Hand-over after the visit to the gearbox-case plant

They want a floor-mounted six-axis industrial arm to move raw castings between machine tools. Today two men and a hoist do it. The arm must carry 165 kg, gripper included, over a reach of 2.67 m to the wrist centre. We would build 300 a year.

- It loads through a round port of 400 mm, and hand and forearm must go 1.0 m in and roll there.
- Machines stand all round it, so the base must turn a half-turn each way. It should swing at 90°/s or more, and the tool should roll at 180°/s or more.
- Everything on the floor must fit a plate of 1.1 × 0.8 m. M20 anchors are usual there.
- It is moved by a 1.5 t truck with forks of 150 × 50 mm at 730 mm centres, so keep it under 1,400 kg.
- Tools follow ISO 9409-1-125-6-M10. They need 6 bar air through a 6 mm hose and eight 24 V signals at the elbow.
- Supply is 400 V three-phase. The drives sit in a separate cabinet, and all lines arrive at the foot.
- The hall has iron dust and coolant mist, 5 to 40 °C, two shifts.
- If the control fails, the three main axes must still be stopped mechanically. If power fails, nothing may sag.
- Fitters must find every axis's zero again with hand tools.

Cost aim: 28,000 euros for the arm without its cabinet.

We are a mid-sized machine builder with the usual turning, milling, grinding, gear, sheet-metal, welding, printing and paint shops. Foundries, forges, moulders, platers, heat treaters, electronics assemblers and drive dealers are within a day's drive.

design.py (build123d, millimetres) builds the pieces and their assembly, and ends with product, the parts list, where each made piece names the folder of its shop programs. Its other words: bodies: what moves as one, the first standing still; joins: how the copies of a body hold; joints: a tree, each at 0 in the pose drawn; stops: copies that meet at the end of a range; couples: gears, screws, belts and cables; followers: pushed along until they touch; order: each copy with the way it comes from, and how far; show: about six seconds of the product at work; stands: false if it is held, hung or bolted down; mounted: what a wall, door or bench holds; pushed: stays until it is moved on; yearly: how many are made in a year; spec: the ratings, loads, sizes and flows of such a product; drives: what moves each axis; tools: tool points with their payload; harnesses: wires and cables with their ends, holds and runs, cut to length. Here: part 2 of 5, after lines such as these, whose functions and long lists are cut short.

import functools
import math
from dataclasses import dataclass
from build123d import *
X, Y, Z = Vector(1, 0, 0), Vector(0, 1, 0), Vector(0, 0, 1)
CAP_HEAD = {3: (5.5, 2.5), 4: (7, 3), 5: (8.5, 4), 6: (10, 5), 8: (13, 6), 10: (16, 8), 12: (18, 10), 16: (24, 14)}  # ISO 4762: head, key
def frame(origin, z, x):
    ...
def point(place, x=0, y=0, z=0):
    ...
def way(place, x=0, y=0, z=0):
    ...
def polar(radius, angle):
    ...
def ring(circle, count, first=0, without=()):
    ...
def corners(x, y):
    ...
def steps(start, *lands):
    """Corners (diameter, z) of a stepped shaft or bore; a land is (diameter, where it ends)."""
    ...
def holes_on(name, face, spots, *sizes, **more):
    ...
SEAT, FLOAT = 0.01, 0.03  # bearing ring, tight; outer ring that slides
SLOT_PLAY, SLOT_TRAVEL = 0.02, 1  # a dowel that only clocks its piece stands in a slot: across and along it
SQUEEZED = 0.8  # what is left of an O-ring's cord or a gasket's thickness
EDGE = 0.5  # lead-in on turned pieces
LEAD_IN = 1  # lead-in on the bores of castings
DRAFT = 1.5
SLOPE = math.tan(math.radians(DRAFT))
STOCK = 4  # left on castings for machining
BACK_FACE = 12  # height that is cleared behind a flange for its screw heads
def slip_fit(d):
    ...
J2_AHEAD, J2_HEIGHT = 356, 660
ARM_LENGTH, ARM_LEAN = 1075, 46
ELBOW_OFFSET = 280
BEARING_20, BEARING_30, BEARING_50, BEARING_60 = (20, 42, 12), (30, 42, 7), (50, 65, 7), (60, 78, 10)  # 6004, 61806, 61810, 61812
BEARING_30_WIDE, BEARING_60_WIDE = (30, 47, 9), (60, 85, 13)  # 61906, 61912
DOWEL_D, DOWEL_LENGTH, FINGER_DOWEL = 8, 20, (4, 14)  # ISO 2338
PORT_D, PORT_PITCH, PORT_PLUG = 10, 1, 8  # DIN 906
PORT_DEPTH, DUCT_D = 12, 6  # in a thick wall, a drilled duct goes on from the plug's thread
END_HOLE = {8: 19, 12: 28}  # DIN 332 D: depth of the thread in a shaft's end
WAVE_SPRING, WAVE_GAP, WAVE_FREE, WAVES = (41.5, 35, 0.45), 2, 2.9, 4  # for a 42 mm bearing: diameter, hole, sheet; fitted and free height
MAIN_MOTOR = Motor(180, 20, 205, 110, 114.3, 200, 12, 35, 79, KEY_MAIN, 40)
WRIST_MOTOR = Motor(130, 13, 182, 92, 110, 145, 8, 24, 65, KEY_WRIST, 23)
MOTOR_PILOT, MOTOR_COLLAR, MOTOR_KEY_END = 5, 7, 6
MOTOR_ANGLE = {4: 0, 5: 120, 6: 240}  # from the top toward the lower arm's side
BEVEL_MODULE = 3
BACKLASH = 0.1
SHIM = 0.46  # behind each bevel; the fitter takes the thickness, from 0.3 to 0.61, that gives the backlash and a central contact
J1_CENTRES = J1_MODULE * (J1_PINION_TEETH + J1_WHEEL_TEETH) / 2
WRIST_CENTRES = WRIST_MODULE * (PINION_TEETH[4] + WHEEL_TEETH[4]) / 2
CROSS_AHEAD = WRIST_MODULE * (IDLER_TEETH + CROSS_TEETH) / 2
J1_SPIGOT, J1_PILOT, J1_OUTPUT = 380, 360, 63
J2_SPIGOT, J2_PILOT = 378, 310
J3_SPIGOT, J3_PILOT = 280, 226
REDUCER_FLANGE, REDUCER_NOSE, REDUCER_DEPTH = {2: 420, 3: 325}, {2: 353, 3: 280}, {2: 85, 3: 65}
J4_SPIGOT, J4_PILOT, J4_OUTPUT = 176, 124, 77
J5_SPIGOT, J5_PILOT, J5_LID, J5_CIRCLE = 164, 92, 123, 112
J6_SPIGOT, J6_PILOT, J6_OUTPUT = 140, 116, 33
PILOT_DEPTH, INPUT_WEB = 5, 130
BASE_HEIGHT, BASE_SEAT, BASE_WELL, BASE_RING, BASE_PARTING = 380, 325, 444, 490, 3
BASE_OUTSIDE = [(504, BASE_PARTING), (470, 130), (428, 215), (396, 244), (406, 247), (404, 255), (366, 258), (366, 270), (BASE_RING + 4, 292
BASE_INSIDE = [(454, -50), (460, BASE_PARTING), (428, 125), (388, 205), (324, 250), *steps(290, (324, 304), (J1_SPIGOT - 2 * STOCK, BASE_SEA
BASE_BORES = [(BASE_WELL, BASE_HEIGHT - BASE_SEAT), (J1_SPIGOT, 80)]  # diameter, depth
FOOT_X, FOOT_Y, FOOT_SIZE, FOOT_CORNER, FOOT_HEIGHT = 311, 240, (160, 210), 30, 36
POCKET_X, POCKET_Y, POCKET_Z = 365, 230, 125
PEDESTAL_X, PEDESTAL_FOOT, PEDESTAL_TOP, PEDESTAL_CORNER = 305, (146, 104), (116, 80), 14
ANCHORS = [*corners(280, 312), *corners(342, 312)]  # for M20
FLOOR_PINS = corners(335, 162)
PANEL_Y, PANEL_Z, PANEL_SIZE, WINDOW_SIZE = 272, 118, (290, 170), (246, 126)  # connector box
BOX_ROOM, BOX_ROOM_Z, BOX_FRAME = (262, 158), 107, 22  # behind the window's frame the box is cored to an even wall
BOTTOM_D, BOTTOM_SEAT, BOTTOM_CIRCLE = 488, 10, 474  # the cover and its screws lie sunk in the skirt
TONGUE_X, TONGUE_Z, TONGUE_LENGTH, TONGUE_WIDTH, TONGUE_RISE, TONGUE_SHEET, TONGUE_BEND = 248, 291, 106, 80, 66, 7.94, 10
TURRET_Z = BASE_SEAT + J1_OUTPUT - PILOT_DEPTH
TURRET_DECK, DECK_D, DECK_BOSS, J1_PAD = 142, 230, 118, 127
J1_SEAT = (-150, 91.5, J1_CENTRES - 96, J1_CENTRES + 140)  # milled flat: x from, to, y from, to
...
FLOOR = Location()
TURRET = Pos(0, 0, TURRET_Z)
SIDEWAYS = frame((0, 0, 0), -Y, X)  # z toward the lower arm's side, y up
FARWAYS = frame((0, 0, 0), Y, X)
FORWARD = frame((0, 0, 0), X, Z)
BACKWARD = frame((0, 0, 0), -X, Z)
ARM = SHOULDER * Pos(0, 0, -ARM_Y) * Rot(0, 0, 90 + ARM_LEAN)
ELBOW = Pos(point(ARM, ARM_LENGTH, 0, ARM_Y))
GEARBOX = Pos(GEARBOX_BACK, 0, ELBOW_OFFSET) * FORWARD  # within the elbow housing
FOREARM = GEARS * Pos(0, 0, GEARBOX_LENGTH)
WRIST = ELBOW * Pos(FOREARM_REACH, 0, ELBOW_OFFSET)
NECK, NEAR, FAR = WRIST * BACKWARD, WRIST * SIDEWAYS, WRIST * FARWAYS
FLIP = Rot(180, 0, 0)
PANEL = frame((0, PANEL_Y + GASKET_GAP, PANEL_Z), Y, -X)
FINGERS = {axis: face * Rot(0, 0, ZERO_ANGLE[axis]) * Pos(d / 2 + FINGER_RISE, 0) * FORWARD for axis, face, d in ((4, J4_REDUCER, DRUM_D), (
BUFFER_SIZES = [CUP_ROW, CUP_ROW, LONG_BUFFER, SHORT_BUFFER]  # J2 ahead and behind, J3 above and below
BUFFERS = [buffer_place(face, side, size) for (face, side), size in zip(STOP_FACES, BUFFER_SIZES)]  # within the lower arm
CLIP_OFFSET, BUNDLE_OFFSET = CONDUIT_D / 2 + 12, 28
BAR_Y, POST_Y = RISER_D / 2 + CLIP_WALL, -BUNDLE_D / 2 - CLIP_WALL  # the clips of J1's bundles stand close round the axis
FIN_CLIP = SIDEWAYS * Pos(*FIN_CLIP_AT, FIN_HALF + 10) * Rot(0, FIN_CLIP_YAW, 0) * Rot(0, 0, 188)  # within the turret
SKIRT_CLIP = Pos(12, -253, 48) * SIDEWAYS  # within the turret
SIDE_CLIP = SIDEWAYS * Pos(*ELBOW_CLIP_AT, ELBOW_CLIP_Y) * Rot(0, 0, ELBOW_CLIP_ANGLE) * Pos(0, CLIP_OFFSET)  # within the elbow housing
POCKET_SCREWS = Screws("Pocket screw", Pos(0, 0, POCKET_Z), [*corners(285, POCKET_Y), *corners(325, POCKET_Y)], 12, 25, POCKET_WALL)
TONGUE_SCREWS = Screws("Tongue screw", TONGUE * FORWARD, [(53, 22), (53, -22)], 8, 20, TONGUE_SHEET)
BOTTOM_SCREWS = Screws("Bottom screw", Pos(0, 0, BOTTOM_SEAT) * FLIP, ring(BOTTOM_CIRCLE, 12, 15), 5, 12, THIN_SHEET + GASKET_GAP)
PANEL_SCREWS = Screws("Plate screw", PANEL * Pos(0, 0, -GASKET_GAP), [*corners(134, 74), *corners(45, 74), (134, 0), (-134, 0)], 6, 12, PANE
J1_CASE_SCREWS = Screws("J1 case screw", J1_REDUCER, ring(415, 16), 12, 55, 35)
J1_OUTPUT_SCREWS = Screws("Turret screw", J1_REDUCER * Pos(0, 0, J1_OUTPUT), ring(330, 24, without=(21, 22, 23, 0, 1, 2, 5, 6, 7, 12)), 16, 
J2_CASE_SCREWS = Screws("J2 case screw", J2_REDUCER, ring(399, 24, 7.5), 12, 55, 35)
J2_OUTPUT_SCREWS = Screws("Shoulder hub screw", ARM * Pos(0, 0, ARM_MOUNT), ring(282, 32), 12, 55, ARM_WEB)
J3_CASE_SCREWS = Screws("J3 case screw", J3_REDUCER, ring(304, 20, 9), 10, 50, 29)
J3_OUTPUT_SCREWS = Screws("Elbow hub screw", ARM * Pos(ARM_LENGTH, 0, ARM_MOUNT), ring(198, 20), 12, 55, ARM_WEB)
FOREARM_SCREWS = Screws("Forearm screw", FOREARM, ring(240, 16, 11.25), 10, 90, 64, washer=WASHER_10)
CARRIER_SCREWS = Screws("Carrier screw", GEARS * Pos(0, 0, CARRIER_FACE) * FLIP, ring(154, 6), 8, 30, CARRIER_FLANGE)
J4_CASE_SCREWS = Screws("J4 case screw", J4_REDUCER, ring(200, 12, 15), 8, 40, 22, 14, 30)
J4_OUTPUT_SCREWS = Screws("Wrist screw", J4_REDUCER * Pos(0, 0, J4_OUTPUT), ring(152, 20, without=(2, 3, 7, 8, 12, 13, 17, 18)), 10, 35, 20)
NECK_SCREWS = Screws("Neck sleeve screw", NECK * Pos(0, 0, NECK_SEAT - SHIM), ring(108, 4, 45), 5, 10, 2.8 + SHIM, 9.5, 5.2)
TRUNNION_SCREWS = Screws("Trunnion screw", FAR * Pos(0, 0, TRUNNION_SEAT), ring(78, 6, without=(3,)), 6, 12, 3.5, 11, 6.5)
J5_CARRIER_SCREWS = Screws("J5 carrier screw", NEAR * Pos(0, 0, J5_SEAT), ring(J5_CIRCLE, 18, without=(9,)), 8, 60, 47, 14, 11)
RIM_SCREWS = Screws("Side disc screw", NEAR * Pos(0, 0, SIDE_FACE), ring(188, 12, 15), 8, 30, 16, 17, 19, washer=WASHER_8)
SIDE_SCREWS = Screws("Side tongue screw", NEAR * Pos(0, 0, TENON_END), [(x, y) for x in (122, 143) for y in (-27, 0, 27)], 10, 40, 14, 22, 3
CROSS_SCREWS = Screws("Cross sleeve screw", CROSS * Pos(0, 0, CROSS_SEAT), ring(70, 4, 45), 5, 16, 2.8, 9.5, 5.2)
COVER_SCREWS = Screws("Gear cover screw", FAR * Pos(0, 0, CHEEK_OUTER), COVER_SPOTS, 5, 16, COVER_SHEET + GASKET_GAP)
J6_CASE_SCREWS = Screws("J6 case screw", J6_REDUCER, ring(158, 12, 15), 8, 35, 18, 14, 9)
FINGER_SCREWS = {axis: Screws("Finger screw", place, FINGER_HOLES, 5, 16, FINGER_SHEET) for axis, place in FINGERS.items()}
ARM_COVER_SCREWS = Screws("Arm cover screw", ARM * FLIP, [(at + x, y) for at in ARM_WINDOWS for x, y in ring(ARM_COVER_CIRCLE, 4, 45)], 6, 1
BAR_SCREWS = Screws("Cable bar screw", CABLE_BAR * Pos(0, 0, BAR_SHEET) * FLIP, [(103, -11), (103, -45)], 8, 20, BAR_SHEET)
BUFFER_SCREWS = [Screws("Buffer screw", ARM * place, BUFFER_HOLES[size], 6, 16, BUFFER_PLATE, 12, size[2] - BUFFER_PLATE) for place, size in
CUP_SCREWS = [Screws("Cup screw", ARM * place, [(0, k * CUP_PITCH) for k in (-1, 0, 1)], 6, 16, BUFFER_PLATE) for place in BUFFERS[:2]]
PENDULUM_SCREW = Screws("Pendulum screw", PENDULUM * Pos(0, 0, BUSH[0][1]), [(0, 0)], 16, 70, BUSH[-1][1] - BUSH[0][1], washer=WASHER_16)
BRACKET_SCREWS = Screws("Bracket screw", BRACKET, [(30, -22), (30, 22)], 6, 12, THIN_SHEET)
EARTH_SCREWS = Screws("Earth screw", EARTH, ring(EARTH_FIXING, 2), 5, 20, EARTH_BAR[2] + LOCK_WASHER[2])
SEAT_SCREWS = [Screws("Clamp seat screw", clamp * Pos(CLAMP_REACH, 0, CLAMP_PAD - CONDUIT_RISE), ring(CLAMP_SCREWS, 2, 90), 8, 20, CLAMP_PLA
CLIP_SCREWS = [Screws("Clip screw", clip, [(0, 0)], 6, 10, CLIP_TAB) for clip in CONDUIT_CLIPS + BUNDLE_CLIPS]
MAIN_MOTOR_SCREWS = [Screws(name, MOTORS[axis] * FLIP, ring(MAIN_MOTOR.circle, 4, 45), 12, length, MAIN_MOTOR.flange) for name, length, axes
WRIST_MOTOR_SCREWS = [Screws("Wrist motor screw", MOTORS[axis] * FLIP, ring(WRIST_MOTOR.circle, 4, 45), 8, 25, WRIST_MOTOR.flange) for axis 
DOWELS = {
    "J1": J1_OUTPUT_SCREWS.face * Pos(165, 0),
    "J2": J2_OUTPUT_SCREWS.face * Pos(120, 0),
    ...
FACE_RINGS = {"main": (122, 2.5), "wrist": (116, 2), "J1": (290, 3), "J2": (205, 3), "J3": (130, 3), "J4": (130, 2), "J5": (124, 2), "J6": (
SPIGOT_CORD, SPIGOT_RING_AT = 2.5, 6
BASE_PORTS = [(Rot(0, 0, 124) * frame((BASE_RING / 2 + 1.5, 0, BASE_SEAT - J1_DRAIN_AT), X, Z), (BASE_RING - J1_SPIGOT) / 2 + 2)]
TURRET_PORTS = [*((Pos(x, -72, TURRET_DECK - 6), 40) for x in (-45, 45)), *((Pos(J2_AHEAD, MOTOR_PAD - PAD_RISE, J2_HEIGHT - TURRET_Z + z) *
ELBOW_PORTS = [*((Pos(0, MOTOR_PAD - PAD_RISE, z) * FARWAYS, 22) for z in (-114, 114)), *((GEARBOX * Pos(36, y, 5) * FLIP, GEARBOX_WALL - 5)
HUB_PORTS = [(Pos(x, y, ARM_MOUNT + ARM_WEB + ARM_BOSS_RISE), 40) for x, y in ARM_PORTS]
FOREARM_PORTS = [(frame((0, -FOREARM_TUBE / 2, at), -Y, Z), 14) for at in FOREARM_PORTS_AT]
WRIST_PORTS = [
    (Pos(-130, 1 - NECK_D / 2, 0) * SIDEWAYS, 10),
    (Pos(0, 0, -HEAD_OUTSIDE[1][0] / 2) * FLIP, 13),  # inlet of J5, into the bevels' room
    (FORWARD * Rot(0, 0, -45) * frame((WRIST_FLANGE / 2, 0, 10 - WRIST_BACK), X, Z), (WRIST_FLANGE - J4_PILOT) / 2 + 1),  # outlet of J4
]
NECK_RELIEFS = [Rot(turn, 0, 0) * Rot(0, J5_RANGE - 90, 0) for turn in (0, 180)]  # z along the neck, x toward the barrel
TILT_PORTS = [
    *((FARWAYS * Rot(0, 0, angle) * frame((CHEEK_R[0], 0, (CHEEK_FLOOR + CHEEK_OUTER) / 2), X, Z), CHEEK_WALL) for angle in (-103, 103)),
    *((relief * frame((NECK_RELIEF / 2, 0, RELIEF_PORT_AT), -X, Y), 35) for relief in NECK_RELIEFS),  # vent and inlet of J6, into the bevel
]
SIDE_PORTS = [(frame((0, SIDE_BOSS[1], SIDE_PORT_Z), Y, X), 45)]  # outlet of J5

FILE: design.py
# Features that several pieces share

def broken(outline, edge):
    """An anticlockwise outline with its square outside corners chamfered."""
    out = []
    for before, here, after in zip(outline[-1:] + outline[:-1], outline, outline[1:] + outline[:1]):
        a, b = Vector(here) - Vector(before), Vector(after) - Vector(here)
        if here[0] > 0 and min(a.length, b.length) > 3.2 * edge > 0 and a.normalized().cross(b.normalized()).Z > 0.999 and abs(a.X * a.Y) < 1e-9:
            out += [tuple(Vector(here) - a.normalized() * edge)[:2], tuple(Vector(here) + b.normalized() * edge)[:2]]
        else:
            out.append(here)
    return out


def half_outline(outside, inside=None, edge=EDGE):
    """Corners (radius, z) of a round piece's half section."""
    inside = inside or [(0, outside[0][1]), (0, outside[-1][1])]
    return broken(list(dict.fromkeys((d / 2, z) for d, z in [*outside, *reversed(inside)])), edge)


def half_section(outline):
    with BuildSketch(Plane.XZ) as sketch:
        Polygon(*outline, align=None)
    return sketch.sketch


def rounded(outline, radii, plane=Plane.XY):
    """A polygon with one radius, or one for each corner."""
    radii = radii if isinstance(radii, (list, tuple)) else [radii] * len(outline)
    clockwise = sum(a[0] * b[1] - b[0] * a[1] for a, b in zip(outline, outline[1:] + outline[:1])) < 0
    with BuildSketch(plane) as sketch:
        Polygon(*(outline[::-1] if clockwise else outline), align=None)
        for corner, radius in zip(outline, radii):
            if radius:
                fillet(sketch.vertices().sort_by_distance((*corner, 0))[0], radius)
    return sketch.sketch


def round_body(outside, radii=0):
    """A solid about Z through corners (diameter, z), blended by a radius at each."""
    outline = [(d / 2, z) for d, z in outside]
    outline += [(0, z) for d, z in (outside[-1], outside[0]) if d]
    with BuildPart() as body:
        revolve(rounded(outline, radii, Plane.XZ), Axis.Z)
    return body.part


def teardrop(centre, radius, tail, blend):
    """A circle with tangents to the two ends of a tail, which runs anticlockwise."""
    def touch(corner, side):
        reach = Vector(corner) - Vector(centre)
        return math.degrees(math.atan2(reach.Y, reach.X) + side * math.acos(radius / reach.length))

    start = touch(tail[-1], 1)
    span = (touch(tail[0], -1) - start) % 360
    arc = [Vector(centre) + Vector(polar(radius, start + span * k / 2)) for k in range(3)]
    with BuildSketch() as sketch:
        with BuildLine():
            Polyline(arc[2], *tail, arc[0])
            ThreePointArc(*arc)
        make_face()
        fillet([sketch.vertices().sort_by_distance((*corner, 0))[0] for corner in tail], blend)
    return sketch.sketch


def oval(radii, apart):
    """Two circles along X and their tangents."""
    angle = math.degrees(math.acos((radii[0] - radii[1]) / apart))
    (x0, y0), (x1, y1) = polar(radii[0], angle), polar(radii[1], angle)
    with BuildSketch() as sketch:
        with BuildLine():
            ThreePointArc((x0, y0), (-radii[0], 0), (x0, -y0))
            Line((x0, -y0), (apart + x1, -y1))
            ThreePointArc((apart + x1, -y1), (apart + radii[1], 0), (apart + x1, y1))
            Line((apart + x1, y1), (x0, y0))
        make_face()
    return sketch.sketch


def pad(size, radius, at=(0, 0), angle=0):
    with BuildSketch() as sketch:
        with Locations(at):
            RectangleRounded(*size, radius, rotation=angle)
    return sketch.sketch


def lozenge(length, width, radius):
    """A pad's outline whose ends fall away from the parting, y = 0."""
    x, y = length / 2, width / 2
    end = x - y * SLOPE
    return rounded([(-x, 0), (-end, -y), (end, -y), (x, 0), (end, y), (-end, y)], 2 * [0, radius, radius])


def drafted(outline, up, down=0, round_up=0, round_down=0, draft=DRAFT):
    """A cast block that tapers away from the parting, z = 0, with its end edges rounded."""
    with BuildPart() as block:
        for height, radius, side in ((up, round_up, 1), (down, round_down, -1)):
            if height:
                with BuildPart(mode=Mode.PRIVATE) as half:
                    extrude(outline, height, taper=draft)
                    if radius:
                        fillet(half.edges().group_by(Axis.Z)[-1], radius)
                add(half.part if side > 0 else half.part.mirror(Plane.XY))
    return block.part


def boss(d, height, draft=3):
    """A round cast boss; its top, of diameter d, lies on z = 0."""
    return round_body([(d + 2 * height * math.tan(math.radians(draft)), -height), (d, 0)])


def blend(body, radius):
    """Adds a cast body to the part being built, with a fillet all round its root."""
    add(body)
    fillet(edges(Select.NEW), radius)


def drill(*tables):
    """Cuts tables of holes in the part being built."""
    tools = []
    for holes in tables:
        top = holes.rise + 0.5
        if holes.through:
            shape = steps(-holes.depth - 0.5, (holes.d, 0))
        else:
            core = [(holes.drill, -holes.depth)] * (holes.kind == "tap")
            shape = [(0, -holes.drill_depth - 0.3 * holes.drill), *steps(-holes.drill_depth, *core, (holes.d, 0))]
        shape += steps(0, (holes.seat or holes.d, top))
        tool = round_body(list(dict.fromkeys(shape)))
        tools += [Location(Plane(mouth, z_dir=holes.out)) * tool for mouth in holes.mouths]
    add(tools, mode=Mode.SUBTRACT)


def lead_ins(lands):
    """Diameter and depth of the mouths that are chamfered: all but those of narrow steps."""
    return [(d, top) for (d, _), (wider, top) in zip(lands, [(math.inf, 0), *lands]) if wider - d > 10]


def bore(face, lands):
    """Cuts a stepped bore, lands (diameter, depth), down from a face."""
    shape, top = [(lands[0][0] + 2 * LEAD_IN, STOCK)], 0
    for d, depth in lands:
        mouth = [(d + 2 * LEAD_IN, -top), (d, -top - LEAD_IN)] if (d, top) in lead_ins(lands) else [(d, -top)]
        shape += [*mouth, (d, -depth)]
        top = depth
    add(face * round_body(shape[::-1]), mode=Mode.SUBTRACT)


def head_seat(screws):
    """The inner diameter of the flat ring under the heads of a circle of screws."""
    return round(2 * math.hypot(*screws.spots[0]) - (screws.washer[0] or CAP_HEAD[screws.size][0]) - 4)


def back_face(face, screws):
    d = head_seat(screws)
    outline = half_outline(steps(screws.grip, (d + 80, screws.grip + BACK_FACE)), steps(screws.grip, (d, screws.grip + BACK_FACE)), 0)
    revolve(face * half_section(outline), Axis(point(face), way(face, z=1)), mode=Mode.SUBTRACT)


def dowel_hole(name, piece):
    return holes_on("Dowel", piece.inverse() * DOWELS[name], [(0, 0)], DOWEL_D, DOWEL_LENGTH / 2, "ream", False)


def dowel_slot(face, d, depth):
    """Cuts a slot along x, down from a face; only its flanks touch the dowel."""
    with BuildSketch(Plane(face)) as slot:
        SlotCenterToCenter(SLOT_TRAVEL, d + SLOT_PLAY)
    extrude(slot.sketch, -depth, mode=Mode.SUBTRACT)


def link_slot(name, piece):
    """Face, width and depth of the radial slot for a dowel's free half: the pilot centres the link, and the dowel only clocks it."""
    return piece.inverse() * DOWELS[name] * FLIP, DOWEL_D, DOWEL_LENGTH / 2 + 1


def clamping_recesses(face, spots):
    d, depth = CLAMPING_RECESS
    return holes_on("Clamping recess", face * Pos(0, 0, depth) * FLIP, spots, 11, 0, seat=d, rise=depth)


def port_holes(ports, **more):
    return [holes_on("Grease port", place, [(0, 0)], PORT_D, wall, "tap", fine=PORT_PITCH, **more) for place, wall in ports]


def duct_holes(ports):
    return [holes for place, wall in ports for holes in (*port_holes([(place, PORT_DEPTH)], through=False), holes_on("Grease duct", place, [(0, 0)], DUCT_D, wall))]


def end_hole(z, size=8):
    return holes_on("End screw", Pos(0, 0, z), [(0, 0)], size, END_HOLE[size], "tap", False)


def notch_at(axis, radius, z, turn=0):
    """Where a zero notch cuts the rim of a face; x points outward."""
    return Rot(0, 0, ZERO_ANGLE[axis] + turn) * Pos(radius, 0, z)


def notch(*places):
    for place in places:
        with BuildSketch(Plane(place).offset(-NOTCH_LENGTH)) as slot:
            with Locations((NOTCH_DEPTH, 0)):
                SlotOverall(4 * NOTCH_DEPTH, NOTCH_WIDTH)
        extrude(slot.sketch, NOTCH_LENGTH + 2 * STOCK, mode=Mode.SUBTRACT)


def groove(place):
    """A zero groove along x, right across the top of a lug or pad."""
    with BuildSketch(Plane(place).offset(-GROOVE_DEPTH)) as slot:
        SlotOverall(GROOVE_LENGTH, NOTCH_WIDTH)
    extrude(slot.sketch, GROOVE_DEPTH + STOCK, mode=Mode.SUBTRACT)


def finger_pad(stock=0, beyond=0):
    """The seat of a zero finger; its flanks are flat enough to leave the sand."""
    half, length = FINGER_WIDTH / 2, FINGER_FOOT + 1
    with BuildPart() as seat:
        for z in (-3 * FINGER_RISE, stock):
            with BuildSketch(Plane((beyond, 0, z))):
                Rectangle(beyond + length - z / 5, 2 * (half - 2 * z), align=(Align.MAX, Align.CENTER))
        loft(ruled=True)
    return seat.part


def finger_holes(axis, piece):
    return [FINGER_SCREWS[axis].tapped(piece), holes_on("Finger dowel", piece.inverse() * FINGERS[axis], FINGER_DOWELS, FINGER_DOWEL[0], FINGER_DOWEL_DEPTH, "ream", False)]


def zero_pin_hole(axis, face, d):
    """In the rim of a flange that lies on a reducer's output face."""
    along = FINGER_REACH[axis] - {4: J4_OUTPUT, 6: J6_OUTPUT}[axis]
    return holes_on("Zero pin", face * notch_at(axis, d / 2, along) * FORWARD, [(0, 0)], ZERO_PIN, ZERO_PIN_DEPTH[axis], "ream", False)


def key_plane(d, at, key):
    """The floor of a keyseat on a shaft along Z; the key stands toward +X."""
    return Plane((d / 2 - key[3], 0, at), x_dir=Z, z_dir=X)


def keyseat(d, at, key):
    with BuildSketch(key_plane(d, at, key)) as slot:
        SlotOverall(key[2], key[0])
    extrude(slot.sketch, key[1], mode=Mode.SUBTRACT)


def keyway_top(d, key):
    return d / 2 + key[1] - key[3] + 0.3


def keyway(d, key, start, end):
    add(Solid.make_box(keyway_top(d, key), key[0], end - start, Plane((0, -key[0] / 2, start))), mode=Mode.SUBTRACT)


def face_groove(face, size):
    """An O-ring's groove below a face."""
    d, cord = size
    outline = half_outline(steps(-SQUEEZED * cord, (d + 2.8 * cord, 0)), steps(-SQUEEZED * cord, (d, 0)), 0)
    revolve(face * half_section(outline), Axis(point(face), way(face, z=1)), mode=Mode.SUBTRACT)


def spigot_ring(d):
    return round(d - 2 * SQUEEZED * SPIGOT_CORD, 1), SPIGOT_CORD


def grooved(d, at, end):
    """Lands of a spigot with an O-ring's groove."""
    return (slip_fit(d), at - 0.7 * SPIGOT_CORD), (spigot_ring(d)[0], at + 0.7 * SPIGOT_CORD), (slip_fit(d), end)


def half_tooth(module, teeth, radius):
    """Half the angle that a 20 degree involute tooth fills at a radius."""
    pressure = math.radians(20)
    roll = math.acos(min(module * teeth / 2 * math.cos(pressure) / radius, 1))
    return math.degrees((math.pi / 2 - BACKLASH / module) / teeth + math.tan(pressure) - pressure - math.tan(roll) + roll)


def cut_teeth(module, teeth, start, end):
    """Cuts spur teeth in a blank; one tooth stands on +X."""
    pitch = module * teeth / 2
    flank = [polar(r, 180 / teeth - half_tooth(module, teeth, r)) for r in (pitch - 0.8 * module, pitch + 0.1 * module, pitch + 1.1 * module)]
    root = polar(pitch - 1.25 * module, math.degrees(0.33 * module / pitch))
    with BuildSketch() as gap:
        with BuildLine():
            ThreePointArc(*flank)
            Line(root, flank[0])
            mirror(about=Plane.XZ)
            for x, y in (root, flank[2]):
                Line((x, y), (x, -y))
        make_face()
    with BuildSketch(Plane.XY.offset(start)) as gaps:
        with PolarLocations(0, teeth, 180 / teeth):
            add(gap.sketch)
    extrude(gaps.sketch, end - start, dir=Z, mode=Mode.SUBTRACT)


def spline_outline(axis):
    """Corners of the broached hole that takes a shaft's splines."""
    teeth = SPLINE_TEETH[axis]
    radii = [SPLINE_MODULE * (teeth / 2 + height) for height in (-1.05, 0, 1.2)]
    flank = [(r, half_tooth(SPLINE_MODULE, teeth, r) + math.degrees(SPLINE_PLAY / 2 / r)) for r in radii]
    return [polar(r, 360 * k / teeth + side * half) for k in range(teeth) for side in (-1, 1) for r, half in flank[::-side]]


def splineway(axis, start, end):
    extrude(rounded(spline_outline(axis), 0, Plane.XY.offset(start)), end - start, mode=Mode.SUBTRACT)


def on_cone(bevel, height, share=1.0):
    """(diameter, z) of a point on a mitre gear's back cone, at a height over the pitch line, or of its like nearer the apex."""
    pitch, out = BEVEL_MODULE * bevel[0] / 2, height / math.sqrt(2)
    return round(2 * (pitch + out) * share, 2), round((pitch - out) * share, 2)


def toe_share(bevel):
    return 1 - bevel[1] * math.sqrt(2) / (BEVEL_MODULE * bevel[0])


def bevel_recess(bevel):
    """Diameter, mouth and floor of the recess inside the teeth."""
    toe = toe_share(bevel)
    return round(on_cone(bevel, 0, toe)[0]), on_cone(bevel, BEVEL_MODULE, toe)[1], math.ceil(on_cone(bevel, -1.4 * BEVEL_MODULE, toe)[1])


def bevel_outline(bevel, stem, inside=None):
    back = on_cone(bevel, -2 * BEVEL_MODULE)
    recess, mouth, floor = bevel_recess(bevel)
    head = [on_cone(bevel, BEVEL_MODULE, toe_share(bevel)), on_cone(bevel, BEVEL_MODULE), back]
    return half_outline([*head, *steps(back[1], *stem)], inside and steps(mouth, (recess, floor), *inside))


def bevel_gap(bevel, share=1.0):
    """The flanks and root of one tooth space, on +X, from the spur gear of the back cone."""
    teeth, pitch = bevel[0] * math.sqrt(2), BEVEL_MODULE * bevel[0] / 2
    radius = BEVEL_MODULE * teeth / 2

    def spot(height, side):
        r = radius + height * BEVEL_MODULE
        along, across = polar(r, side * (180 / teeth - half_tooth(BEVEL_MODULE, teeth, r)))
        out = (along - radius) / math.sqrt(2)
        return Vector(pitch + out, across, pitch - out) * share

    arcs = [[(1.2, -1), (0.15, -1), (-0.85, -1)], [(-0.85, -1), (-1.3, 0), (-0.85, 1)], [(-0.85, 1), (0.15, 1), (1.2, 1)]]
    return [Edge.make_three_point_arc(*(spot(*each) for each in arc)) for arc in arcs]


def cut_bevel_teeth(bevel):
    ends = [bevel_gap(bevel, share) for share in (toe_share(bevel) - 0.1, 1.05)]
    gap = Solid.make_loft([Wire([*edges, Edge.make_line(edges[-1] @ 1, edges[0] @ 0)]) for edges in ends], ruled=True)
    add([Rot(0, 0, 360 * k / bevel[0]) * gap for k in range(bevel[0])], mode=Mode.SUBTRACT)


# Castings. Each has a skin, the rooms that its cores leave, and tables of bores and holes.

BASE_HOLES = [
    J1_CASE_SCREWS.tapped(FLOOR),
    holes_on("Anchor", Pos(0, 0, FOOT_HEIGHT - 3), ANCHORS, 22, FOOT_HEIGHT - 3, seat=40, rise=6),
    holes_on("Floor pin", Pos(0, 0, FOOT_HEIGHT), FLOOR_PINS, 10, FOOT_HEIGHT, "ream"),
    POCKET_SCREWS.tapped(FLOOR, wall=24),
    BOTTOM_SCREWS.tapped(FLOOR),
    TONGUE_SCREWS.tapped(FLOOR),
    PANEL_SCREWS.tapped(FLOOR),
    *(CLIP_SCREWS[k].tapped(FLOOR) for k in (6, 9)),
    EARTH_SCREWS.tapped(FLOOR),
    *duct_holes(BASE_PORTS),
]
BASE_NOTCH = notch_at(1, BASE_RING / 2, BASE_HEIGHT)
BOTTOM_RECESS = [(BOTTOM_D + 2, BOTTOM_SEAT - BASE_PARTING)]


def base_lug_outline():
    half, top = BASE_LUG_TOP
    side = [(BASE_LUG_HALF, BASE_LUG_BOTTOM), (BASE_LUG_HALF, top - (BASE_LUG_HALF - half) / math.tan(math.radians(PENDULUM_SWING))), (half, top)]
    return rounded([*side, *((-x, z) for x, z in side[::-1])], 6)

@functools.cache
def base_skin():
    parting, sole = Pos(0, 0, BASE_PARTING), pad(FOOT_SIZE, FOOT_CORNER, (FOOT_X, FOOT_Y))
    with BuildPart() as foot:
        extrude(sole, BASE_PARTING)
        add(parting * drafted(sole, FOOT_HEIGHT - BASE_PARTING, round_up=10, draft=4))
        loft([Pos(PEDESTAL_X, POCKET_Y, z) * pad(size, radius) for z, size, radius in ((FOOT_HEIGHT - 14, PEDESTAL_FOOT, 26), (POCKET_Z, PEDESTAL_TOP, PEDESTAL_CORNER))])
        leg = parting * Rot(0, 0, math.degrees(math.atan2(POCKET_Y, PEDESTAL_X)))
        add(leg * drafted(pad((150, 150), 10, (265, 0)), FOOT_HEIGHT - 15, round_up=6, draft=4))
        add(leg * drafted(pad((170, 56), 20, (275, 0)), POCKET_Z - 15, round_up=10, draft=4))
    with BuildPart() as skin:
        add(foot.part)
        mirror(about=Plane.XZ)
        mirror(about=Plane.YZ)
        blend(round_body(BASE_OUTSIDE, [0, 400, 60, 0, 2, 2, 4, 6, 6, 0]), 12)
        blend(parting * drafted(pad((PANEL_SIZE[0] + 22, 160), 12, (0, PANEL_Y - 60)), PANEL_Z + PANEL_SIZE[1] / 2 + 3, round_up=5), 12)  # connector box
        add(Pos(TONGUE_X - 10, 0, TONGUE_Z) * drafted(pad((40, TONGUE_WIDTH + 8), 6), TONGUE_RISE + 4))
        add(SIDEWAYS * Pos(0, 0, BASE_WELL / 2 + 14) * drafted(base_lug_outline(), BASE_LUG_REACH - BASE_WELL / 2 - 14, round_up=2, draft=0.5))
        extrude(PANEL_SCREWS.face * pad((PANEL_SIZE[0] + 40, 2 * PANEL_Z), 1), 30, mode=Mode.SUBTRACT)
        extrude(TONGUE_SCREWS.face * pad((TONGUE_RISE + 30, 2 * TONGUE_WIDTH), 1, (TONGUE_RISE / 2, 0)), 30, mode=Mode.SUBTRACT)
    return skin.part


@functools.cache
def base_rooms():
    with BuildPart() as box:
        extrude(Pos(0, PANEL_Y - BOX_FRAME, BOX_ROOM_Z) * SIDEWAYS * pad(BOX_ROOM, 10), 130)
        fillet(box.edges().group_by(Axis.Y)[-1], 4)
    with BuildPart() as room:
        add(round_body(BASE_INSIDE))
        extrude(PANEL * Pos(0, 0, 10) * pad(WINDOW_SIZE, 12), -170)
        add(box.part)
        back = POST_Y - POST_THICK - 4
        add(Pos(SHELF_X, (back + PANEL_Y) / 2, BOTTOM_SEAT + 3) * drafted(pad((SHELF_WIDTH, PANEL_Y - back), 10), SHELF_THICK, round_up=4), mode=Mode.SUBTRACT)
        for (x, face), width, low, top in (((SHELF_X + 16, POST_Y), 36, 20, POST_Z), ((-8, POST_Y), 112, POST_Z - 14, POST_Z + 12), (EARTH_AT, 16, 20, PANEL_Z + EARTH_FIXING / 2 + 10)):
            extrude(Pos(x, face - POST_THICK / 2, low) * pad((width, POST_THICK), 2), top - low, mode=Mode.SUBTRACT)
    hollows = [Pos(x, y, BASE_PARTING) * drafted(pad((100, 60), 20), POCKET_Z - 24 - BASE_PARTING, 45, 8, draft=6) for x, y in corners(PEDESTAL_X, POCKET_Y)]
    return [room.part, *hollows]


def make_base():
    with BuildPart() as base:
        add(base_skin())
        add(base_rooms(), mode=Mode.SUBTRACT)
        bore(Pos(0, 0, BASE_HEIGHT), BASE_BORES)
        bore(Pos(0, 0, BASE_PARTING) * FLIP, BOTTOM_RECESS)
        notch(BASE_NOTCH)
        drill(*BASE_HOLES)
    return base.part


SHOULDER_AT = (J2_AHEAD, J2_HEIGHT - TURRET_Z)
TURRET_SHOULDER = SIDEWAYS * Pos(*SHOULDER_AT)
MOTOR_BORE = [(MAIN_MOTOR.pilot, MOTOR_PILOT + 1), (62, MOTOR_PAD + BACK_WALL + 1)]
MOTOR_SEAT = FLIP * Pos(0, 0, MOTOR_PAD)
J1_PILOT_BORE, TUBE_SEAT = [(J1_PILOT, PILOT_DEPTH)], [(TUBE_D, 31)]
J1_MOTOR_BORE = [(MAIN_MOTOR.pilot, MOTOR_PILOT + 1), (80, 32)]
TURRET_HOLES = [
    J1_OUTPUT_SCREWS.clearance(TURRET),
    MAIN_MOTOR_SCREWS[0].tapped(TURRET),
    MAIN_MOTOR_SCREWS[1].tapped(TURRET),
    J2_CASE_SCREWS.tapped(TURRET),
    BAR_SCREWS.tapped(TURRET),
    *(CLIP_SCREWS[k].tapped(TURRET) for k in (0, 5)),
    PENDULUM_SCREW.tapped(TURRET, seat=BUSH_SEAT, rise=CHEEK_PAD_Y - PENDULUM_Y - BUSH[0][1]),
    *port_holes(TURRET_PORTS),
]
TURRET_SLOT = link_slot("J1", TURRET)
TURRET_NOTCH, TURRET_ZERO = notch_at(1, TURRET_OUTSIDE[0][0] / 2, 0) * FLIP, TURRET_SHOULDER * notch_at(2, SHOULDER_R + 14, LUG_TOP)


def motor_pad(height=MOTOR_PAD):
    """The raised seat of a J2 or J3 motor, behind the middle plane."""
    return drafted(pad((MAIN_MOTOR.side + 4, MAIN_MOTOR.side + 4), 16), 0, height)


def web_holes(seat):
    """Clamping holes in the floor of a J2 or J3 motor's pilot, inside the motor's O-ring."""
    sunk = MOTOR_PILOT + 6
    return holes_on("Clamping", seat * Pos(0, 0, -sunk), ring(89, 12), 9, MOTOR_PAD + BACK_WALL - sunk, seat=20, rise=5)


def stop_lug(axis, angle, outline, down=0, stock=0):
    """It grows from the barrel, and stands on past the reducer's flange."""
    flange = REDUCER_FLANGE[axis]
    with BuildPart() as lug:
        add(Rot(0, 0, angle) * drafted(rounded(outline, 6), LUG_TOP, down))
        add(round_body([*steps(REDUCER_SEAT + stock, (flange + 2 * LUG_GAP, REDUCER_SEAT + STOCK + 1)), (flange + 2 * LUG_GAP + 3, LUG_TOP + 1)]), mode=Mode.SUBTRACT)
    return lug.part


def pendulum_cheek(side):
    """Its inner face lies along the edge of the swung pendulum, and falls back below the nose."""
    swung, (low, high) = Pos(0, PENDULUM_Z) * Rot(0, 0, PENDULUM_SWING), CHEEK_HEIGHTS
    heel, nose = (tuple(point(swung, PENDULUM_WIDTH / 2, -along))[:2] for along in CHEEK_SPAN)
    outline = [(side * x, z) for x, z in (heel, nose, (CHEEK_SIDE - 2, low + 2), (CHEEK_SIDE - 2, high - 2), (heel[0], high - 2))]
    return SIDEWAYS * Pos(0, 0, -CHEEK_PAD_Y) * drafted(rounded(outline, [3, CHEEK_NOSE, 3, 3, 3]), 0, BASE_LUG_REACH - CHEEK_PAD_Y, draft=1)


def cheek_pad():
    low, high = CHEEK_HEIGHTS
    return SIDEWAYS * Pos(0, 0, 10 - PLINTH_Y) * drafted(pad((2 * CHEEK_SIDE, high - low), 5, (0, (low + high) / 2)), 0, CHEEK_PAD_Y - PLINTH_Y + 10)


def reducer_cup(spigot):
    """The cast hollow for a J2 or J3 reducer."""
    return round_body([(spigot - 2 * STOCK - 6, BACK_WALL), (spigot - 2 * STOCK, REDUCER_SEAT + 2 * STOCK)], [10, 0])


@functools.cache
def turret_skin():
    with BuildPart() as skin:
        add(round_body(TURRET_OUTSIDE, [0, 14, 120, 120]))
        blend(SIDEWAYS * drafted(teardrop(SHOULDER_AT, SHOULDER_R, SHOULDER_WEB, 20), CHEEK_FACE, SHOULDER_BACK, 6, 12), 20)
        add(TURRET_SHOULDER * Pos(0, 0, REDUCER_SEAT) * boss(SHOULDER_BOSS, 20))
        add(SIDEWAYS * drafted(pad((PLINTH_WIDTH, J1_PAD), 18, (0, J1_PAD / 2 + 9)), 0, PLINTH_Y, 0, 6))  # J1 motor's plinth
        add([cheek_pad(), pendulum_cheek(1), pendulum_cheek(-1)])
        add(SIDEWAYS * drafted(rounded(EAR, 8), FIN_HALF, BAR_Y, 3, 3))
        blend(SIDEWAYS * drafted(rounded(TAIL, 10), 60, 60, 6, 6), 8)
        add(SIDEWAYS * drafted(rounded(FIN, [8, 40, 22, 60, 8]), FIN_HALF, FIN_HALF, 5, 5))
        add((SIDEWAYS * drafted(pad((20, 22), 6, FIN_CLIP_AT), 3 * FIN_HALF)).split(Plane(FIN_CLIP), Keep.BOTTOM))
        split(bisect_by=Plane.XY)
        add(Pos(0, 0, TURRET_DECK) * boss(DECK_BOSS, 8, 0))
        add([TURRET_SHOULDER * stop_lug(2, angle, J2_LUG, 20) for angle in J2_LUG_ANGLES])
        add(SKIRT_CLIP * Pos(0, -12, -60) * drafted(pad((30, 60), 12), 60))
        add(TURRET_SHOULDER * reducer_cup(J2_SPIGOT), mode=Mode.SUBTRACT)
        add(TURRET_SHOULDER * FLIP * round_body([(340, MOTOR_PAD - PAD_RISE), (350, SHOULDER_BACK + 1)], [14, 0]), mode=Mode.SUBTRACT)  # motor well
        blend(TURRET_SHOULDER * motor_pad(), 4)
    return skin.part


def groove_arc(start, span):
    with BuildPart() as arc:
        revolve(Rot(0, 0, start) * rounded([(d / 2, z) for d, z in TURRET_GROOVE], [0, 6, 6, 0], Plane.XZ), Axis.Z, span)
        ends = arc.faces().filter_by(GeomType.PLANE).filter_by_position(Axis.Z, 0, TURRET_DECK)
        fillet(ends.edges().filter_by_position(Axis.Z, 0, TURRET_DECK), GROOVE_END)
    return arc.part


@functools.cache
def turret_room():
    with BuildPart() as room:
        add(round_body(TURRET_INSIDE, [0, 10, 10]))
        add([groove_arc(*arc) for arc in GROOVE_ARCS])
        add(round_body([(0, -50), (540, -40), (540, -2), (TURRET_OUTSIDE[0][0], 0)]))
        add(Pos(0, J1_CENTRES) * round_body(steps(22, (86, 98)), [6, 0]))  # room for the pinion
        extrude(Pos(0, 0, 26) * pad((160, 46), 20, (0, J1_CENTRES + 46)), 54)
        extrude(rounded(WEB_POCKET, 6, Plane(SIDEWAYS).offset(WEB_WALL - SHOULDER_BACK)), CHEEK_FACE + SHOULDER_BACK - 2 * WEB_WALL)
    return room.part


def make_turret():
    with BuildPart() as turret:
        add(turret_skin())
        add(turret_room(), mode=Mode.SUBTRACT)
        left, right, near, far = J1_SEAT
        extrude(rounded([(left, near), (right, near), (right, far), (left, far)], 25, Plane.XY.offset(J1_PAD)), 40, mode=Mode.SUBTRACT)
        bore(FLIP, J1_PILOT_BORE)
        bore(Pos(0, 0, TURRET_DECK), TUBE_SEAT)
        bore(Pos(0, J1_CENTRES, J1_PAD), J1_MOTOR_BORE)
        bore(TURRET_SHOULDER * Pos(0, 0, REDUCER_SEAT), [(J2_SPIGOT, REDUCER_DEPTH[2])])
        bore(TURRET_SHOULDER * MOTOR_SEAT, MOTOR_BORE)
        dowel_slot(*TURRET_SLOT)
        notch(TURRET_NOTCH)
        groove(TURRET_ZERO)
        drill(*TURRET_HOLES, web_holes(TURRET_SHOULDER * MOTOR_SEAT))
    return turret.part


HUBS, ARM_PILOTS = (0, ARM_LENGTH), (J2_PILOT, J3_PILOT)
ARM_SEATS = [(recess / 2 - 7, crown / 2 + 4) for recess, crown in zip(ARM_RECESS, ARM_BOSS)]
ARM_HOLES = [
    J2_OUTPUT_SCREWS.clearance(ARM),
    J3_OUTPUT_SCREWS.clearance(ARM),
    holes_on("Dress pack fixing", Pos(0, 0, ARM_THICK + ARM_FOOT), ARM_FIXINGS, 16, ARM_WALL + ARM_FOOT, "tap"),
    *(screws.tapped(ARM) for screws in (*CUP_SCREWS, *BUFFER_SCREWS)),
    ARM_COVER_SCREWS.tapped(ARM, wall=ARM_WALL),
    *(screws.tapped(ARM, wall=ARM_WALL + CLAMP_PAD) for screws in SEAT_SCREWS + CLIP_SCREWS[1:3]),
    *port_holes(HUB_PORTS),
]
ARM_SLOTS = [link_slot("J2", ARM), link_slot("J3", ARM)]
ARM_NOTCHES = [Pos(at, 0) * notch_at(axis, r - 2, 6, -90) * FLIP for axis, at, r in zip((2, 3), HUBS, ARM_HUB_R)]
ARM_PADS = [*(((at + side * CLAMP_REACH, 0), (34, CLAMP_WIDTH)) for at, side in zip(CLAMP_AT, (1, -1))), *(((at, CLIP_OFFSET), (22, 26)) for at in ARM_CLIPS)]


def arm_outline(inset=0):
    """Both hubs and the hollow flanks that touch them."""
    far = [ARM_FLANK_R + r for r in ARM_HUB_R]
    along = (far[0] ** 2 - far[1] ** 2 + ARM_LENGTH ** 2) / (2 * ARM_LENGTH)
    centre = Vector(along, math.sqrt(far[0] ** 2 - along ** 2))
    a, b = (Vector(at, 0) + (centre - Vector(at, 0)).normalized() * (r - inset) for at, r in zip(HUBS, ARM_HUB_R))
    waist = centre.Y - ARM_FLANK_R - inset
    with BuildSketch() as sketch:
        with BuildLine():
            ThreePointArc(a, (inset - ARM_HUB_R[0], 0), (a.X, -a.Y))
            ThreePointArc((a.X, -a.Y), (along, -waist), (b.X, -b.Y))
            ThreePointArc((b.X, -b.Y), (ARM_LENGTH + ARM_HUB_R[1] - inset, 0), b)
            ThreePointArc(b, (along, waist), a)
        make_face()
    return sketch.sketch


def dog(spots):
    """It stands on the arm's inner face, and its drafted sides carry the buffers."""
    length = BUFFER_SIZES[spots[0][0]][1]
    height = length - ARM_Y - LUG_TOP + 3
    outline = [tuple(point(BUFFERS[k], x, 0, (1 - point(BUFFERS[k]).Z) * SLOPE - behind))[:2] for k, x, behind in spots]
    return Pos(0, 0, 1) * drafted(rounded(outline, 5), 0, height)


@functools.cache
def arm_skin():
    floor = ARM_MOUNT + ARM_WEB
    with BuildPart() as skin:
        add(Pos(0, 0, ARM_PARTING) * drafted(arm_outline(), ARM_THICK - ARM_PARTING, ARM_PARTING, ARM_ROUND, 10))
        for at, recess, crown, well, relief in zip(HUBS, ARM_RECESS, ARM_BOSS, ARM_WELL, ARM_RELIEF):
            add(Pos(at, 0) * round_body([(recess - 6, floor + STOCK), (recess, ARM_THICK - 6), (recess + 14, ARM_THICK + 1)], [3, 10, 0]), mode=Mode.SUBTRACT)
            add(Pos(at, 0) * round_body([(crown, floor), (crown - 20, floor + ARM_BOSS_RISE)], [0, 12]))
            ledge = ARM_MOUNT - PILOT_DEPTH
            add(Pos(at, 0) * round_body([(well + 2, -1), (well - 2, ledge), (relief, ledge), (relief - 4, ARM_MOUNT + 8)], [0, 4, 0, 4]), mode=Mode.SUBTRACT)
        add([Pos(0, 0, ARM_THICK - 1) * drafted(pad(size, 6, at), CLAMP_PAD + 1) for at, size in ARM_PADS])
        add([Pos(*spot, ARM_THICK + ARM_FOOT) * boss(ARM_FOOT_D, ARM_FOOT + 1) for spot in ARM_FIXINGS])
        for spots in DOGS:
            blend(dog(spots), 5)
    return skin.part


@functools.cache
def arm_room():
    with BuildPart() as room:
        extrude(Pos(0, 0, ARM_WALL) * arm_outline(ARM_WALL + 1), ARM_THICK - 2 * ARM_WALL)
        fillet(room.edges().group_by(Axis.Z)[-1], ARM_ROUND - ARM_WALL)
        fillet(room.edges().group_by(Axis.Z)[0], 8)
        for at, well, recess in zip(HUBS, ARM_WELL, ARM_RECESS):
            add(Pos(at, 0) * round_body([(well + 36, 0), (well + 36, 52), (recess + 36, 84), (recess + 36, ARM_THICK)]), mode=Mode.SUBTRACT)
        add([drafted(pad((width, 2 * ARM_HUB_R[0]), 25, (at, 0)), DOG_BACKING, round_up=8, draft=10) for at, width in DOG_BACKINGS.items()], mode=Mode.SUBTRACT)
        for at, (reach, angle) in zip(HUBS, FEED_RIBS):
            add(Pos(at, 0) * Rot(0, 0, angle) * drafted(pad((reach, FEED_RIB_WIDTH), 25, (reach / 2, 0)), FEED_RIB_TOP, round_up=8, draft=8), mode=Mode.SUBTRACT)
        add(Solid.make_box(ARM_LENGTH - 250, 500, 200, Plane((140, -250, 0))), mode=Mode.INTERSECT)
        add([Pos(at, 0, -50) * FLIP * boss(ARM_WINDOW_D - 5, 70) for at in ARM_WINDOWS])
    return room.part


def make_lower_arm():
    with BuildPart() as arm:
        add(arm_skin())
        add(arm_room(), mode=Mode.SUBTRACT)
        for at, pilot, (outer, inner) in zip(HUBS, ARM_PILOTS, ARM_SEATS):
            bore(Pos(at, 0, ARM_MOUNT - PILOT_DEPTH) * FLIP, [(pilot, PILOT_DEPTH)])
            with BuildSketch(Plane((at, 0, ARM_MOUNT + ARM_WEB))):  # seat of the screw heads
                Circle(outer)
                Circle(inner, mode=Mode.SUBTRACT)
            extrude(amount=2 * STOCK, mode=Mode.SUBTRACT)
        for slot in ARM_SLOTS:
            dowel_slot(*slot)
        notch(*ARM_NOTCHES)
        drill(*ARM_HOLES, *(clamping_recesses(ARM.inverse() * screws.face, screws.spots[::2]) for screws in (J2_OUTPUT_SCREWS, J3_OUTPUT_SCREWS)))
    return arm.part


WRIST_MOTOR_SEATS = [GEARBOX * Pos(*polar(WRIST_CENTRES, angle), -WRIST_PAD) * FLIP for angle in MOTOR_ANGLE.values()]
FOREARM_BORE, WRIST_MOTOR_BORE = [(FOREARM_SPIGOT, GEARBOX_FRONT_WALL + 1)], [(WRIST_MOTOR.pilot, WRIST_PAD + GEARBOX_WALL + 1)]
TAIL_BEARING_BORE = [(BEARING_30[1] + FLOAT, BEARING_30[2] + WAVE_GAP)]
ELBOW_HOLES = [
    J3_CASE_SCREWS.tapped(ELBOW),
    MAIN_MOTOR_SCREWS[2].tapped(ELBOW),
    *(screws.tapped(ELBOW) for screws in WRIST_MOTOR_SCREWS),
    FOREARM_SCREWS.tapped(ELBOW),
    dowel_hole("forearm", ELBOW),
    holes_on("Equipment fixing", Pos(0, 0, ELBOW_OFFSET + GEARBOX_TOP + LUG_SIZE[2]), [(x, y) for x in LUGS for y in (-18, 18)], 10, 20, "tap", False),
    *(CLIP_SCREWS[k].tapped(ELBOW) for k in (3, 4, 8)),
    BRACKET_SCREWS.tapped(ELBOW),
    *port_holes(ELBOW_PORTS[:2]),
    *port_holes(ELBOW_PORTS[2:], seat=16, rise=WRIST_PAD + 5),
]
ELBOW_ZERO = SIDEWAYS * notch_at(3, ELBOW_R + 14, LUG_TOP)


def gearbox_outline(inset=0, below=GEARBOX_BOTTOM, corner=GEARBOX_ROUND[1]):
    """Across the forearm's axis, x up; roof and floor fall away from the parting."""
    half, top, bottom = GEARBOX_HALF - inset, GEARBOX_TOP - inset, inset - below
    high, low = GEARBOX_ROUND[0] - inset, corner - inset
    fall = half * SLOPE
    return rounded([(top, 0), (top - fall, half), (bottom + fall, half), (bottom, 0), (bottom + fall, -half), (top - fall, -half)], [0, high, low, 0, low, high])


def ridged(outline, start, end):
    """A block along Z whose ends fall away from the parting, y = 0."""
    reach = 200
    with BuildPart() as block:
        extrude(Pos(0, 0, start) * outline, end - start)
        roof = [(0, start), (reach, start + reach * SLOPE), (reach, end - reach * SLOPE), (0, end), (-reach, end - reach * SLOPE), (-reach, start + reach * SLOPE)]
        extrude(rounded(roof, 0, Plane.YZ), reach, both=True, mode=Mode.INTERSECT)
    return block.part


@functools.cache
def elbow_skin():
    with BuildPart() as skin:
        add(SIDEWAYS * drafted(teardrop((0, 0), ELBOW_R, ELBOW_WEB, 10), CHEEK_FACE, MOTOR_PAD - PAD_RISE, 3, 5))
        add(SIDEWAYS * Pos(0, 0, REDUCER_SEAT) * boss(2 * ELBOW_R - 9, 20))
        blend(SIDEWAYS * motor_pad(), 4)
        add(SIDEWAYS * stop_lug(3, J3_LUG_ANGLE, J3_LUG))
        blend(GEARBOX * ridged(gearbox_outline(), 1, GEARBOX_LENGTH + STOCK + 2), 4)
        add(GEARBOX * ridged(gearbox_outline(0, MOTOR_SEAT_BOTTOM, MOTOR_SEAT_CORNER), -WRIST_PAD - STOCK - 2, GEARBOX_WALL))  # seat of the wrist motors
        add(SIDEWAYS * drafted(rounded(GUSSET, 14), 0, GUSSET_Y, 0, 4))
        add(SIDEWAYS * Pos(0, 0, CHEEK_FACE - 10) * drafted(rounded(STOP_PAD, 9), LUG_TOP - CHEEK_FACE + 10, round_up=4))
        for x in LUGS:
            lug = pad((LUG_SIZE[0], LUG_SIZE[2] + 10), 5, (x, ELBOW_OFFSET + GEARBOX_TOP + LUG_SIZE[2] / 2 - 5))
            blend(SIDEWAYS * drafted(lug, LUG_SIZE[1] / 2, LUG_SIZE[1] / 2, 3, 3), 4)
        blend(SIDE_CLIP * Pos(0, -18, GEARBOX_HALF - ELBOW_CLIP_Y - 5) * drafted(pad((34, 72), 16), ELBOW_CLIP_Y - GEARBOX_HALF + 5, round_up=2, draft=4), 6)
        add([GEARBOX * ridged(gearbox_outline(-BAND_RISE), *band) for band in GEARBOX_BANDS])
        add(SIDEWAYS * reducer_cup(J3_SPIGOT), mode=Mode.SUBTRACT)
        add([SIDEWAYS * Pos(*spot, MOTOR_BOSS_TOP) * boss(MOTOR_BOSS_D, MOTOR_BOSS_TOP) for spot in MAIN_MOTOR_SCREWS[2].spots])
    return skin.part


@functools.cache
def elbow_rooms():
    with BuildPart() as gears:
        extrude(Pos(0, 0, GEARBOX_WALL) * gearbox_outline(GEARBOX_WALL), GEARBOX_LENGTH - GEARBOX_WALL - GEARBOX_FRONT_WALL)
        add(round_body([*steps(60, (FOREARM_SPIGOT - 2 * STOCK, GEARBOX_LENGTH + 130)), (0, GEARBOX_LENGTH + 136)]))
        far_wall = frame((BRACKET_PAD_AT[0], GEARBOX_WALL - GEARBOX_HALF, BRACKET_PAD_AT[1]), Y, X)
        add(far_wall * drafted(pad(BRACKET_PAD[:2], 6), BRACKET_PAD[2], round_up=3, draft=4), mode=Mode.SUBTRACT)
    pocket = Pos(0, 0, CHEEK_FACE - 20) * drafted(rounded(ELBOW_POCKET, 10), 0, CHEEK_FACE + GUSSET_Y + 30, draft=1.2)
    return [GEARBOX * gears.part, SIDEWAYS * (pocket + Pos(0, 0, CHEEK_FACE - 21) * drafted(rounded(PAD_POCKET, 8), LUG_TOP - CHEEK_FACE))]


def make_elbow_housing():
    with BuildPart() as housing:
        add(elbow_skin())
        add(elbow_rooms(), mode=Mode.SUBTRACT)
        split(bisect_by=Plane(GEARBOX).offset(GEARBOX_LENGTH), keep=Keep.BOTTOM)
        extrude(GEARBOX * Pos(0, 0, -WRIST_PAD) * gearbox_outline(-0.5, MOTOR_SEAT_BOTTOM, MOTOR_SEAT_CORNER), -2 * STOCK, mode=Mode.SUBTRACT)
        bore(SIDEWAYS * Pos(0, 0, REDUCER_SEAT), [(J3_SPIGOT, REDUCER_DEPTH[3])])
        bore(SIDEWAYS * MOTOR_SEAT, MOTOR_BORE)
        bore(GEARBOX * Pos(0, 0, GEARBOX_LENGTH), FOREARM_BORE)
        bore(GEARBOX * Pos(0, 0, GEARBOX_WALL), TAIL_BEARING_BORE)
        for seat in WRIST_MOTOR_SEATS:
            bore(seat, WRIST_MOTOR_BORE)
        groove(ELBOW_ZERO)
        drill(*ELBOW_HOLES, web_holes(SIDEWAYS * MOTOR_SEAT))
    return housing.part


FOREARM_HOLES = [
    FOREARM_SCREWS.clearance(FOREARM),
    clamping_recesses(FLOOR, FOREARM_SCREWS.spots),
    CARRIER_SCREWS.tapped(FOREARM),
    J4_CASE_SCREWS.tapped(FOREARM),
    *port_holes(FOREARM_PORTS),
    *finger_holes(4, FOREARM),
]
FOREARM_SLOT = link_slot("forearm", FOREARM)

@functools.cache
def forearm_skin():
    with BuildPart() as rib:
        loft([rounded([(r, -4), (r, 4), (r - 18, 24), (r - 18, -24)], [5, 5], Plane.XY.offset(z)) for z, r in RIB_ROWS])
    with BuildPart() as skin:
        add(round_body(FOREARM_OUTSIDE, [0, 10, 0, 6, 200, 50, 30, 0]))
        with PolarLocations(0, RIBS):
            add(rib.part)
        add(frame((FOREARM_NUB_RISE, 0, FOREARM_NUB), X, Z) * round_body([(40, -20), (22, 0)], [0, 4]))
        add(FOREARM.inverse() * FINGERS[4] * finger_pad())
    return skin.part


def make_forearm():
    with BuildPart() as forearm:
        add(forearm_skin())
        revolve(half_section(half_outline(steps(-FOREARM_PILOT, (FOREARM_FIT, 4)), edge=LEAD_IN)), Axis.Z)
        add(round_body(FOREARM_INSIDE, FOREARM_BLENDS), mode=Mode.SUBTRACT)
        bore(Pos(0, 0, -FOREARM_PILOT) * FLIP, CARRIER_BORE)
        bore(Pos(0, 0, FOREARM_LENGTH), DRUM_BORE)
        back_face(FLOOR, FOREARM_SCREWS)
        face_groove(FLIP, FACE_RINGS["forearm"])
        dowel_slot(*FOREARM_SLOT)
        drill(*FOREARM_HOLES)
    return forearm.part


NECK_BORES = [(J4_PILOT, WRIST_BACK - NECK_SEAT + SHIM), (NECK_BORE, 58)]
J5_SEAT_BORE = [(J5_PILOT, J5_SEAT - BEVEL_ROOM)]
TRUNNION_BORES = [(93, HEAD_FAR - TRUNNION_SEAT), (SLEEVE_D, 26)]
WRIST_HOLES = [
    J4_OUTPUT_SCREWS.clearance(WRIST),
    NECK_SCREWS.tapped(WRIST),
    J5_CARRIER_SCREWS.tapped(WRIST),
    TRUNNION_SCREWS.tapped(WRIST),
    *port_holes(WRIST_PORTS[:1], seat=20, rise=1),
    *port_holes(WRIST_PORTS[1:2]),
    *duct_holes(WRIST_PORTS[2:]),
    zero_pin_hole(4, FORWARD * Pos(0, 0, -WRIST_BACK), WRIST_FLANGE),
]
WRIST_SLOTS = [link_slot("J4", WRIST), link_slot("J5", WRIST)]
NECK_ZERO = FARWAYS * notch_at(5, NECK_PAD_AT, NECK_PAD_TOP)


@functools.cache
def wrist_skin():
    with BuildPart() as skin:
        add(BACKWARD * round_body(NECK_OUTSIDE, [0, 6, 3, 0]))
        blend(SIDEWAYS * round_body(HEAD_OUTSIDE, [0, 1.5, 8, 4, 0]), 5)
        add(NECK_ZERO * ridged(lozenge(*NECK_PAD_SIZE, 3), -12, 0))
    return skin.part


@functools.cache
def wrist_room():
    with BuildPart() as room:
        add(BACKWARD * round_body([*steps(0, (NECK_CORE, WRIST_BACK + 60)), (0, WRIST_BACK + 63)]))
        add(SIDEWAYS * round_body([*steps(-32, (HEAD_ROOM, BEVEL_ROOM + STOCK), (J5_PILOT - 2 * STOCK, J5_SEAT + 60)), (0, J5_SEAT + 63)], [4]))
    return room.part


def make_wrist_body():
    with BuildPart() as body:
        add(wrist_skin())
        add(wrist_room(), mode=Mode.SUBTRACT)
        add(FARWAYS * round_body(steps(HEAD_FAR, (120, HEAD_FAR + STOCK))), mode=Mode.SUBTRACT)
        bore(BACKWARD * Pos(0, 0, WRIST_BACK), [*NECK_BORES, (NECK_ROOM, WRIST_BACK - BEVEL_ROOM)])
        back_face(FORWARD * Pos(0, 0, -WRIST_BACK), J4_OUTPUT_SCREWS)
        bore(SIDEWAYS * Pos(0, 0, J5_SEAT), J5_SEAT_BORE)
        bore(FARWAYS * Pos(0, 0, HEAD_FAR), TRUNNION_BORES)
        for slot in WRIST_SLOTS:
            dowel_slot(*slot)
        groove(NECK_ZERO)
        drill(*WRIST_HOLES)
    return body.part


BARREL_BORES = [(J6_SPIGOT, 30)]
CROSS_BORES = [(85, CHEEK_FLOOR - CROSS_SEAT), (SLEEVE_D, 54)]
SUPPORT_BORE = [(BEARING_60_WIDE[1] + FLOAT, CHEEK_FLOOR - CHEEK_INNER + 1)]
TILT_HOLES = [
    *(screws.tapped(WRIST) for screws in (J6_CASE_SCREWS, SIDE_SCREWS, CROSS_SCREWS, COVER_SCREWS)),
    *finger_holes(6, WRIST),
    *port_holes(TILT_PORTS[:2]),
    *duct_holes(TILT_PORTS[2:]),
]
CHEEK_NOTCH = SIDEWAYS * notch_at(5, CHEEK_R[0], -CHEEK_INNER)


def side_pad_outline():
    start, end, half = SIDE_PAD
    return Pos((start + end) / 2, 0) * lozenge(end - start, 2 * half, 12)


def tenon_outline(wider=0):
    with BuildSketch() as sketch:
        add(rounded(TENON, TENON_CORNER))
        if wider:
            offset(amount=wider)
    return sketch.sketch


@functools.cache
def tilt_skin():
    with BuildPart() as skin:
        add(FARWAYS * ridged(oval(CHEEK_R, CROSS_AHEAD), CHEEK_INNER, CHEEK_OUTER + STOCK + 1))
        blend(FARWAYS * Pos(CROSS_AHEAD, 0) * round_body([(0, -30), (CROSS_BOSS_D, -10), (CROSS_BOSS_D, 48), (CROSS_BOSS_D + 24, CHEEK_INNER + 6)], [0, 14, 10]), 5)
        add(FORWARD * round_body([(0, BARREL_OUTSIDE[0][1] - 1), *BARREL_OUTSIDE], [0, 0, 16, 0]))
        add(SIDEWAYS * ridged(side_pad_outline(), 10, TENON_END + STOCK + 1))
        add(WRIST.inverse() * FINGERS[6] * finger_pad())
        add([relief * Solid.make_cylinder(NECK_RELIEF / 2, WRIST_BACK) for relief in NECK_RELIEFS], mode=Mode.SUBTRACT)
    return skin.part


@functools.cache
def tilt_rooms():
    with BuildPart() as bevels:
        add(FORWARD * round_body([*steps(CROSS_AHEAD, (66, BARREL_FACE - 30 + STOCK), (J6_SPIGOT - 2 * STOCK, BARREL_FACE + 70)), (0, BARREL_FACE + 74)], [8]))
        add(FARWAYS * Pos(CROSS_AHEAD, 0) * round_body(steps(8, (SLEEVE_D + 2, 32)), [4]))
    gears = ridged(oval([r - CHEEK_WALL for r in CHEEK_R], CROSS_AHEAD), CHEEK_FLOOR - 10, CHEEK_OUTER + 50).split(Plane.XY.offset(CHEEK_FLOOR))
    return [bevels.part, FARWAYS * gears]


def make_tilting_housing():
    with BuildPart() as housing:
        add(tilt_skin())
        add(tilt_rooms(), mode=Mode.SUBTRACT)
        split(bisect_by=Plane(FARWAYS).offset(CHEEK_OUTER), keep=Keep.BOTTOM)
        split(bisect_by=Plane(SIDEWAYS).offset(SIDE_FACE - TENON_RELIEF), keep=Keep.BOTTOM)
        extrude(SIDEWAYS * Pos(0, 0, TENON_END) * tenon_outline(), -TENON_DEPTH - TENON_RELIEF)
        chamfer(housing.faces().sort_by(Axis.Y)[0].edges(), EDGE)
        bore(FORWARD * Pos(0, 0, BARREL_FACE), BARREL_BORES)
        bore(FARWAYS * Pos(CROSS_AHEAD, 0, CHEEK_FLOOR), CROSS_BORES)
        bore(FARWAYS * Pos(0, 0, CHEEK_FLOOR), SUPPORT_BORE)
        notch(CHEEK_NOTCH)
        drill(*TILT_HOLES)
    return housing.part


SIDE_PLATE_BORES = [(J5_SPIGOT + FORK_PLAY, 12), (140, 34)]
SIDE_PLATE_HOLES = [RIM_SCREWS.clearance(NEAR), SIDE_SCREWS.clearance(NEAR), *duct_holes(SIDE_PORTS)]


def side_plate_outline():
    reach, half = SIDE_TONGUE
    return teardrop((0, 0), SIDE_DISC / 2, [(reach, -half), (reach, half)], 24)


@functools.cache
def side_plate_skin():
    with BuildPart() as skin:
        add(Pos(0, 0, SIDE_FACE) * drafted(side_plate_outline(), SIDE_THICK, round_up=4))
        add(round_body(SIDE_DOME, [0, 4, 20, 0, 2]))
        start, end, width = SIDE_BOSS
        add(Pos(0, (start + end) / 2, SIDE_FACE) * drafted(pad((width, end - start), 5), SIDE_BOSS_TOP - SIDE_FACE, round_up=4))
    return skin.part


def make_side_plate():
    with BuildPart() as plate:
        add(side_plate_skin())
        bore(Pos(0, 0, SIDE_FACE) * FLIP, SIDE_PLATE_BORES)
        extrude(Pos(0, 0, SIDE_FACE) * tenon_outline(TENON_PLAY / 2), TENON_DEPTH, mode=Mode.SUBTRACT)
        drill(*SIDE_PLATE_HOLES)
    return plate.part
